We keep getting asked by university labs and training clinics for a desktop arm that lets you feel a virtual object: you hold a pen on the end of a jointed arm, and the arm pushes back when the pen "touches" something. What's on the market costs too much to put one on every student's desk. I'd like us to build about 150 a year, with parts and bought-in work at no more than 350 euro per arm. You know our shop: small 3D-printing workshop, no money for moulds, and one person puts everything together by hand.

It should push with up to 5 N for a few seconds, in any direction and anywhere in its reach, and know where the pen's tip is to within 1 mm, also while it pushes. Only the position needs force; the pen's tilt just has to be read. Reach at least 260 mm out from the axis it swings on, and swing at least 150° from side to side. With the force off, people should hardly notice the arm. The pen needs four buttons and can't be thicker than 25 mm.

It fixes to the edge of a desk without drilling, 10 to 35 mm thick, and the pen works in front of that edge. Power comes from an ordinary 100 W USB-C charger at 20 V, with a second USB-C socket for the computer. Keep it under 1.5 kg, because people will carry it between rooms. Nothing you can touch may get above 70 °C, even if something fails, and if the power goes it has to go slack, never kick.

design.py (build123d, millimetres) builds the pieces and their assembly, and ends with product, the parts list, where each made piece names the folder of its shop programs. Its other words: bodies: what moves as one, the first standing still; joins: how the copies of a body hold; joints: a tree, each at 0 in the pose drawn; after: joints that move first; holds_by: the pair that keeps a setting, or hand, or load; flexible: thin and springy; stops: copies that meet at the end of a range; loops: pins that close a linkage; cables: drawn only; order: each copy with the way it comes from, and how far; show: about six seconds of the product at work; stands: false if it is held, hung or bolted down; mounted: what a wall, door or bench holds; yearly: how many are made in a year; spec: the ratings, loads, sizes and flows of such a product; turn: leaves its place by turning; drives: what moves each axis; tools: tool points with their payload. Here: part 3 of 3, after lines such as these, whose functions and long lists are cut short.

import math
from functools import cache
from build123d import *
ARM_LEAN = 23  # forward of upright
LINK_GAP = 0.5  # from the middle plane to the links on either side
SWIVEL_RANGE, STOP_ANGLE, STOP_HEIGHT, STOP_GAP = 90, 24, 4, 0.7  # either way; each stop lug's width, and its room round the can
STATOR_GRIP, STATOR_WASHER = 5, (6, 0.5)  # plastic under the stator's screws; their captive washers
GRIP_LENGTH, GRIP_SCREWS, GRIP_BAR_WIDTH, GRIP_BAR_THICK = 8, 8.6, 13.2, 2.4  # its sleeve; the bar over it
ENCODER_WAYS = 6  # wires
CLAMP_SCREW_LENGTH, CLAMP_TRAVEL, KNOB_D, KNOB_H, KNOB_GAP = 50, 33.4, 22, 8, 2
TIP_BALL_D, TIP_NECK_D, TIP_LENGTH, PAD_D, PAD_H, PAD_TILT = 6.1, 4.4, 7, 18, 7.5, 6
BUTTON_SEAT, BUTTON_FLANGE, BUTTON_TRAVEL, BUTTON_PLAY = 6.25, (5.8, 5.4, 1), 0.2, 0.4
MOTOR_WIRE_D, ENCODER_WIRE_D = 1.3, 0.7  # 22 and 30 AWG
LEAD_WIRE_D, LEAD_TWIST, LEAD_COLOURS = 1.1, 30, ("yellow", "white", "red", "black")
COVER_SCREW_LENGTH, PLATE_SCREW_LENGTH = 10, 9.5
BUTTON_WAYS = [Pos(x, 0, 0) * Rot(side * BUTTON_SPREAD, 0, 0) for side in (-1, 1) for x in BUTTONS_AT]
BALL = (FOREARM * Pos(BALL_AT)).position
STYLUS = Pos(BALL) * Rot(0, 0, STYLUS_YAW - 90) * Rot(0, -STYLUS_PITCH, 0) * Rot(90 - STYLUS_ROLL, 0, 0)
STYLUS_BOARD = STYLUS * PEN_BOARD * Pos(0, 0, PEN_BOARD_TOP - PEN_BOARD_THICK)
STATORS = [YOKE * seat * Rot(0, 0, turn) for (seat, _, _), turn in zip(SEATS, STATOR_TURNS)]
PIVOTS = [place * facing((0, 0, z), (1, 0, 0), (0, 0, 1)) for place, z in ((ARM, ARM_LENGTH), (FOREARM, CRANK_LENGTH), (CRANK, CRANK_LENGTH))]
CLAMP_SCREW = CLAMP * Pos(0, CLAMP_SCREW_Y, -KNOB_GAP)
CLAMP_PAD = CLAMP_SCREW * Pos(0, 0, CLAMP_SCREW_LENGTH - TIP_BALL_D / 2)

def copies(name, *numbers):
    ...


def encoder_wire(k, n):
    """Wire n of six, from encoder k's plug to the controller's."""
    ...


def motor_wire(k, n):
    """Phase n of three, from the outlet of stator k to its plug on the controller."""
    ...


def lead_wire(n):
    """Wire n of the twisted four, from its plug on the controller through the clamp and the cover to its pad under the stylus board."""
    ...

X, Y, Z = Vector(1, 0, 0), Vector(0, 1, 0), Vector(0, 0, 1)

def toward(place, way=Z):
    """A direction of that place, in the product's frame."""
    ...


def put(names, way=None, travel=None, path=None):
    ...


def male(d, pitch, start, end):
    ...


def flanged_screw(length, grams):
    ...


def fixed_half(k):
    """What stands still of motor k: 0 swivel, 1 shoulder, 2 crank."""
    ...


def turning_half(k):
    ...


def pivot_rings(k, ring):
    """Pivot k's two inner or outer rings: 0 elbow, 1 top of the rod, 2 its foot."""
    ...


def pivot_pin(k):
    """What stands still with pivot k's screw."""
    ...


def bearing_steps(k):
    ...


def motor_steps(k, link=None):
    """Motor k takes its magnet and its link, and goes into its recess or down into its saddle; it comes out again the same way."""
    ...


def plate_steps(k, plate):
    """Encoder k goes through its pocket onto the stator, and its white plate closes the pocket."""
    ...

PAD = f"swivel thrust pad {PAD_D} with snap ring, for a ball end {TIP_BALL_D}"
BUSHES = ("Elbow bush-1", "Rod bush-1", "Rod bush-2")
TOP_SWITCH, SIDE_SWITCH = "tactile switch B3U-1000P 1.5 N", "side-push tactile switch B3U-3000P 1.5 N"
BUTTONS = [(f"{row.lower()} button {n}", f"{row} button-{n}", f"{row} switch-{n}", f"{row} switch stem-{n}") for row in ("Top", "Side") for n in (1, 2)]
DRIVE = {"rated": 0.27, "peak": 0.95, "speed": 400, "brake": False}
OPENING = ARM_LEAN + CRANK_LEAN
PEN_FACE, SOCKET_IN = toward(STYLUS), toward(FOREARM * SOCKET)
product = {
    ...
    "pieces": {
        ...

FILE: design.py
        "Clamp screw": {"bought": f"thumb screw M8x{CLAMP_SCREW_LENGTH} with star knob {KNOB_D} and ball end", "material": "steel", "finish": "blackened steel", "grams": 22, "threads": male(8, 1.25, 0, TIP_LENGTH - CLAMP_SCREW_LENGTH)},
        "Clamp pad": {"bought": PAD, "material": "acetal (POM)", "finish": "black plastic", "grams": 1.1},
        "Pad snap ring": {"bought": PAD, "material": "spring steel", "finish": "steel", "grams": 0.07, "flexible": True},
        "Clamp nut": {"bought": "ISO4035 M8", "finish": "blackened steel"},
        "Ball nut": {"bought": "ISO4032 M3"},
        # The nylon patches lock the screws that turn or shake; liquid thread lock would crack the prints.
        "Stator screw": {"bought": "socket cap screw M2.5x10 with captive washer 6 and nylon patch", "material": "steel", "finish": "blackened steel", "grams": 0.65, "threads": male(2.5, 0.45, STATOR_WASHER[1], 10)},
        "Rotor screw": flanged_screw(8, 0.65),
        "Mount screw": flanged_screw(14, 0.9),
        "Magnet screw": {"bought": "ISO4762 M3x10 with nylon patch", "finish": "stainless steel"},
        "Cover screw": {"bought": "countersunk cross-recess screw ISO 7046 M3x10", "material": "stainless steel", "finish": "stainless steel", "grams": 0.6, "threads": male(3, 0.5, 1.65, COVER_SCREW_LENGTH)},
        "Plate screw": {"bought": "countersunk tapping screw ISO 7050 ST2.9x9.5", "material": "steel", "finish": "blackened steel", "grams": 0.45, "threads": male(2.9, -1.1, 1.7, PLATE_SCREW_LENGTH)},
        "Encoder screw": {"bought": "ISO4762 M2x5 with nylon patch", "finish": "stainless steel"},
        "Lead clamp screw": {"bought": "TAPPING 2.2x6.5", "finish": "blackened steel"},
        "Stylus screw": {"bought": "TAPPING 2.2x6.5", "finish": "blackened steel"},
        "Lead sleeve": {"bought": "rubber cable sleeve 2.7 x 4.4, strain relief", "material": "rubber", "finish": "black rubber", "grams": 0.03},
        "Lead clamp sleeve": {"bought": f"rubber cable sleeve 2.7 x 4.4 x {GRIP_LENGTH}, strain relief", "material": "rubber", "finish": "black rubber", "grams": 0.09},
        "Insert": {"bought": "INSERT M3x4"},
        "USB-C socket": {"bought": "USB Type-C receptacle GCT USB4105, 20 V 5 A", "material": "steel", "finish": "nickel", "grams": 0.9},
        "Encoder socket": {"bought": "JST SH header SM06B, 6 ways, side entry", "material": "PA6", "finish": "#e8e0c8 plastic", "grams": 0.1},
        "Controller socket": {"bought": "JST SH header BM06B, 6 ways, top entry", "material": "PA6", "finish": "#e8e0c8 plastic", "grams": 0.1},
        "Encoder plug": {"bought": "JST SH plug SHR-06V, keyed", "material": "PA6", "finish": "white plastic", "grams": 0.05},
        "Motor socket": {"bought": "Molex Nano-Fit header 105309, 3 ways, top entry, 6.5 A", "material": "PA6", "finish": "black plastic", "grams": 0.45},
        "Motor plug": {"bought": "Molex Nano-Fit plug 105307, 3 ways, keyed and latched", "material": "PA6", "finish": "black plastic", "grams": 0.5},
        "Stylus socket": {"bought": "JST ZH header B4B-ZR, 4 ways, top entry", "material": "PA6", "finish": "black plastic", "grams": 0.1},
        "Stylus plug": {"bought": "JST ZH plug ZHR-4, keyed", "material": "PA6", "finish": "black plastic", "grams": 0.05},
        "Top switch": {"bought": TOP_SWITCH, "material": "PA6", "finish": "steel", "grams": 0.02},
        "Top switch stem": {"bought": TOP_SWITCH, "material": "PA6", "finish": "black plastic", "grams": 0.002},
        "Side switch": {"bought": SIDE_SWITCH, "material": "PA6", "finish": "steel", "grams": 0.02},
        "Side switch stem": {"bought": SIDE_SWITCH, "material": "PA6", "finish": "black plastic", "grams": 0.002},
    },
    "bodies": {
        "clamp": ["Clamp-1", "Clamp nut-1", *turning_half(0), "Encoder magnet-1", *copies("Rotor dowel", 1, 2), *copies("Mount sleeve", 1, 2, 3, 4), *copies("Mount screw", 1, 2, 3, 4)],
        "clamp screw": ["Clamp screw-1"],
        "clamp pad": ["Clamp pad-1", "Pad snap ring-1"],
        "yoke": ["Yoke-1", *fixed_half(0), *fixed_half(1), *fixed_half(2), *copies("Stator screw", *range(1, 13)), "Left cheek plate-1", "Right cheek plate-1", "Floor plate-1",
                 *[f"{name}-{n}" for name in ("Encoder board", "Encoder socket", "Controller socket", "Motor socket", "Motor plug", "Insert", "Cover screw") for n in (1, 2, 3)],
                 *[f"{name}-{n}" for name in ("Encoder screw", "Encoder plug", "Plate screw") for n in range(1, 7)],
                 "Controller board-1", *copies("USB-C socket", 1, 2), "Stylus socket-1", "Stylus plug-1", "Lead clamp sleeve-1", "Lead clamp-1", *copies("Lead clamp screw", 1, 2), "Cover-1", "Lamp window-1"],
        "upper arm": ["Upper arm-1", *turning_half(1), "Encoder magnet-2", *copies("Rotor dowel", 3, 4), *copies("Rotor screw", 1, 2, 3, 4), *pivot_pin(0)],
        "crank": ["Crank-1", *turning_half(2), "Encoder magnet-3", *copies("Rotor dowel", 5, 6), *copies("Rotor screw", 5, 6, 7, 8), *pivot_pin(2)],
        "forearm": ["Forearm-1", *pivot_rings(0, "outer"), *pivot_pin(1), "Socket magnet-1", "Magnet screw-1"],
        "push rod": ["Push rod-1", *pivot_rings(1, "outer"), *pivot_rings(2, "outer")],
        "stylus": ["Stylus front shell-1", "Stylus back shell-1", "Ball-1", "Ball nut-1", *copies("Stylus screw", 1, 2, 3), "Lead sleeve-1", "Stylus board-1", *[switch for _, _, switch, _ in BUTTONS]],
        **{name: [cap, stem] for name, cap, _, stem in BUTTONS},
    },
    "joins": [
        ["Clamp nut-1", "Clamp-1", "glue"],
        *[[f"Encoder magnet-{n}", f"Motor rotor-{n}", "glue"] for n in (1, 2, 3)],
        *[[f"Insert-{n}", "Yoke-1", "press"] for n in (1, 2, 3)],  # knurled, and melted in with a hot iron
        *[[f"Mount sleeve-{n}", "Clamp-1", "press"] for n in (1, 2, 3, 4)],  # likewise, flush with the platform
        *[[f"Rotor dowel-{2 * k + n}", link, "press"] for k, link in enumerate(("Clamp-1", "Upper arm-1", "Crank-1")) for n in (1, 2)],
        *[[name, link, "glue"] for name, link in zip(BUSHES, ("Upper arm-1", "Forearm-1", "Crank-1"))],  # epoxy, on shank and flange
        *[[ring, link, "press"] for k, link in enumerate(("Forearm-1", "Push rod-1", "Push rod-1")) for ring in pivot_rings(k, "outer")],  # also held on their flanges by the wave springs
        *[[f"Encoder socket-{n}", f"Encoder board-{n}", "solder"] for n in (1, 2, 3)],
        *[[name, "Controller board-1", "solder"] for name in (*copies("Controller socket", 1, 2, 3), *copies("Motor socket", 1, 2, 3), *copies("USB-C socket", 1, 2), "Stylus socket-1")],
        # The plugs hold by their contacts' springs and small detents, and come off by hand
        *[[f"Encoder plug-{n}", f"Encoder socket-{n}", "press"] for n in (1, 2, 3)],
        *[[f"Encoder plug-{n + 3}", f"Controller socket-{n}", "press"] for n in (1, 2, 3)],
        *[[f"Motor plug-{n}", f"Motor socket-{n}", "press"] for n in (1, 2, 3)],
        ["Stylus plug-1", "Stylus socket-1", "press"],
        ["Lead sleeve-1", "Stylus front shell-1", "clamp"],
        ["Lead clamp sleeve-1", "Yoke-1", "clamp"],
        *[[switch, "Stylus board-1", "solder"] for _, _, switch, _ in BUTTONS],
    ],
    "joints": [
        {"name": "swivel", "type": "hinge", "on": "clamp", "moves": "yoke", "at": STATORS[0].position, "axis": Z, "range": [-SWIVEL_RANGE, SWIVEL_RANGE]},
        # Shoulder and crank each have their range from the pose as drawn. They can't both use all of it at once: the controller keeps the links
        # 25 to 150 degrees apart, and the rod meets the upper arm at 24 and 159, so the parallelogram never lies flat or folds through
        {"name": "shoulder", "type": "hinge", "on": "yoke", "moves": "upper arm", "at": STATORS[1].position, "axis": X, "range": [-10 - ARM_LEAN, 90 - ARM_LEAN], "after": {"elbow drive": 25}},
        {"name": "elbow drive", "type": "hinge", "on": "yoke", "moves": "crank", "at": STATORS[2].position, "axis": -X, "range": [25 - OPENING, 150 - OPENING]},
        {"name": "elbow", "type": "hinge", "on": "upper arm", "moves": "forearm", "at": PIVOTS[0].position, "axis": -X, "range": [25 - OPENING, 150 - OPENING]},
        {"name": "rod foot", "type": "hinge", "on": "crank", "moves": "push rod", "at": PIVOTS[2].position, "axis": X},
        # The magnet keeps the ball in its socket with 18 N; the pen's direction is held by the hand, and its lead limits the turn
        {"name": "pen", "type": "ball", "on": "forearm", "moves": "stylus", "at": BALL, "axis": toward(STYLUS, X), "range": {"tilt": [-88, 58], "lean": [-115, 38], "turn": [-180, 180]}, "holds_by": ["Socket magnet-1", "Ball-1"]},
        {"name": "clamp screw", "type": "screw", "on": "clamp", "moves": "clamp screw", "at": CLAMP_SCREW.position, "axis": Z, "pitch": 1.25, "range": [-360 * CLAMP_TRAVEL / 1.25, 360 * KNOB_GAP / 1.25]},
        {"name": "clamp pad", "type": "ball", "on": "clamp screw", "moves": "clamp pad", "at": CLAMP_PAD.position, "axis": Z, "range": {"tilt": [-PAD_TILT, PAD_TILT], "lean": [-PAD_TILT, PAD_TILT], "turn": [-180, 180]}, "holds_by": "load"},
        # Each cap floats on its switch's stem, which takes only the inward part of the range
        *[{"name": name, "type": "slide", "on": "stylus", "moves": name, "at": (STYLUS * way * Pos(0, 0, BUTTON_SEAT)).position, "axis": -toward(STYLUS * way), "range": [-BUTTON_PLAY, BUTTON_TRAVEL], "holds_by": [switch, stem]}
          for (name, _, switch, stem), way in zip(BUTTONS, BUTTON_WAYS)],
    ],
    "stops": [{"joint": "swivel", "at": way * SWIVEL_RANGE, "between": ["Yoke-1", "Clamp-1"]} for way in (-1, 1)],
    "loops": [{"between": ["push rod", "forearm"], "at": PIVOTS[1].position, "axis": X}],
    "drives": [{"joint": joint, "by": [f"Motor stator-{n}", f"Motor rotor-{n}"], **DRIVE} for n, joint in enumerate(("swivel", "shoulder", "elbow drive"), 1)],
    "tools": [{"on": "Socket magnet-1", "at": BALL, "payload_kg": 0.5}],
    # Supply: 20 V, up to 4.8 A from a 100 W USB Power Delivery adapter at the lower socket, through a 5 A fuse and a soft-start switch to three
    # DRV8316 bridges (8 A peak each), which measure their phases' currents. The upper socket carries data only.
    # 3.3 V, 0.2 A from a converter ahead of that switch feeds the microcontroller, the encoders and the stylus.
    # Motors: 3.5 ohms between leads; each has its bridge, and three 22 AWG leads in a keyed plug. No brakes, no fan.
    # One takes 58 W at its peak; 5 N upward at the worst pose takes 74 W in two. The firmware holds all three to 95 W. It reads each winding's
    # temperature from its resistance and fades the force from 50 C, so that the bare metal stays under 55 C: a motor gives its rated 4 W for about
    # eleven minutes from cold, and 2.4 W (0.21 N m) for good. What touches a motor is ASA, and the swivel's can is bare.
    # Encoders: MT6701 on the microcontroller's serial bus, and a 60 C thermostat, true to 2 C, on the same board, which is screwed to the stator; six wires each.
    # Stylus: inertial sensor and four buttons on I2C, four twisted wires, clamped at both ends.
    # There is no stop button: pulling the supply's plug cuts the drives. The watchdog, a thermostat or a break in its wire opens the switch and puts the
    # bridges to sleep; a stator stuck at its peak then reaches about 67 C. That cut-out latches, and the processor sees it: it blinks the lamp, tells
    # the host, and arms the drives anew, at no torque, only when the user presses the pen's buttons.
    "cables": [
        *[{"d": MOTOR_WIRE_D, "finish": "black rubber", "through": motor_wire(k, n)} for k in range(3) for n in range(3)],
        *[{"d": ENCODER_WIRE_D, "finish": "black plastic", "through": encoder_wire(k, n)} for k in range(3) for n in range(ENCODER_WAYS)],
        *[{"d": LEAD_WIRE_D, "finish": f"{colour} plastic", "through": lead_wire(n)} for n, colour in enumerate(LEAD_COLOURS)],
    ],
    "order": [
        put("Yoke-1"),
        put(copies("Insert", 1, 2, 3), -Y, 10),
        *motor_steps(0), *plate_steps(0, "Floor plate-1"),
        *motor_steps(1, "Upper arm"), *motor_steps(2, "Crank"),
        *plate_steps(1, "Left cheek plate-1"), *plate_steps(2, "Right cheek plate-1"),
        # The stylus lead is threaded through the cover and its sleeve, and clamped; the controller's notch then drops over it.
        put("Lead clamp sleeve-1", -Y, 15), put("Lead clamp-1", -Y, 15), put(copies("Lead clamp screw", 1, 2), -Y, 15),
        # The plugs' housings are clicked onto the leads once these are threaded into the bay, and plugged in with the controller held in front of it.
        {"group": "controller", "steps": [put("Controller board-1"), put([*copies("USB-C socket", 1, 2), *copies("Controller socket", 1, 2, 3), *copies("Motor socket", 1, 2, 3), "Stylus socket-1"], Y, 8),
                                          put([*copies("Encoder plug", 4, 5, 6), *copies("Motor plug", 1, 2, 3), "Stylus plug-1"], Y, 12)]},
        put("@controller", -Y, 25),
        {"group": "cover", "steps": [put("Cover-1"), put("Lamp window-1", Y, 10)]},
        put("@cover", -Y, 15), put(copies("Cover screw", 1, 2, 3), -Y, 15),
        {"group": "forearm", "steps": [put("Forearm-1"), *bearing_steps(0), put("Rod bush-1", -X, 15), put("Pivot nut-2", X, 15), put("Socket magnet-1", -SOCKET_IN, 15), put("Magnet screw-1", SOCKET_IN, 14)]},
        put("Pivot nut-1", -X, 15), put("@forearm", X, 30), put("Wave spring-1", X, 5), put("Elbow pivot screw-1", X, 45),
        {"group": "push rod", "steps": [put("Push rod-1"), *bearing_steps(1), *bearing_steps(2)]},
        put("Pivot nut-3", X, 15), put("@push rod", path=[-LINK_GAP * X, 40 * Y]), put(copies("Wave spring", 2, 3), -X, 8), put(copies("Rod pivot screw", 1, 2), -X, 30),
        # Sleeves and mount screws are fed in through the throat, and set and driven through the lower jaw.
        {"group": "clamp", "steps": [put("Clamp-1"), put(copies("Mount sleeve", 1, 2, 3, 4), path=[-16 * Z, 40 * Y]), put(copies("Rotor dowel", 1, 2), Z, 10)]},
        put("@clamp", -Z, 12), put(copies("Mount screw", 1, 2, 3, 4), -Z, 20),
        put("Clamp nut-1", path=[6 * Z, 30 * Y]), put("Clamp screw-1", -Z, CLAMP_SCREW_LENGTH), put(["Clamp pad-1", "Pad snap ring-1"], path=[6.3 * Z, 40 * Y]),
        {"group": "stylus board", "steps": [put("Stylus board-1"), *[put([switch, stem], toward(STYLUS_BOARD), 5) for _, _, switch, stem in BUTTONS]]},
        {"group": "stylus", "steps": [
            put("Stylus front shell-1"),
            *[put(cap, path=[-toward(STYLUS * way) * 6, -PEN_FACE * 15]) for (_, cap, _, _), way in zip(BUTTONS[::-1], BUTTON_WAYS[::-1])],
            put("@stylus board", -PEN_FACE, 15), put(["Ball nut-1", "Lead sleeve-1"], -PEN_FACE, 10), put("Stylus back shell-1", -PEN_FACE, 15),
            put(copies("Stylus screw", 1, 2, 3), -PEN_FACE, 15), put("Ball-1", -toward(STYLUS, X), 10)]},
        put("@stylus", -SOCKET_IN, 15),
    ],
    "show": [
        {"move": {"shoulder": 22, "elbow drive": 30, "pen.tilt": 10}, "seconds": 1.1},
        {"move": {"swivel": 45, "shoulder": 30, "elbow drive": 18, "pen.lean": 12}, "seconds": 1.1},
        {"move": {"top button 1": BUTTON_TRAVEL, "shoulder": 38, "elbow drive": 10}, "seconds": 0.6},
        {"move": {"swivel": -45, "shoulder": 12, "elbow drive": 25, "pen.lean": -12, "pen.turn": 25}, "seconds": 1.5},
        {"move": {"top button 1": 0, "swivel": -15, "shoulder": -15, "elbow drive": 40, "pen.tilt": -10}, "seconds": 1},
        {"move": {"swivel": 0, "shoulder": 0, "elbow drive": 0, "pen.tilt": 0, "pen.lean": 0, "pen.turn": 0}, "seconds": 1},
    ],
    "stands": False,
    "mounted": ["Clamp-1"],
    "spec": {"grams": 1080, "volts": 20, "watts": 100, "loads": [{"on": "Socket magnet-1", "newtons": 5, "way": [0, 0, -1], "at": BALL}]},
}
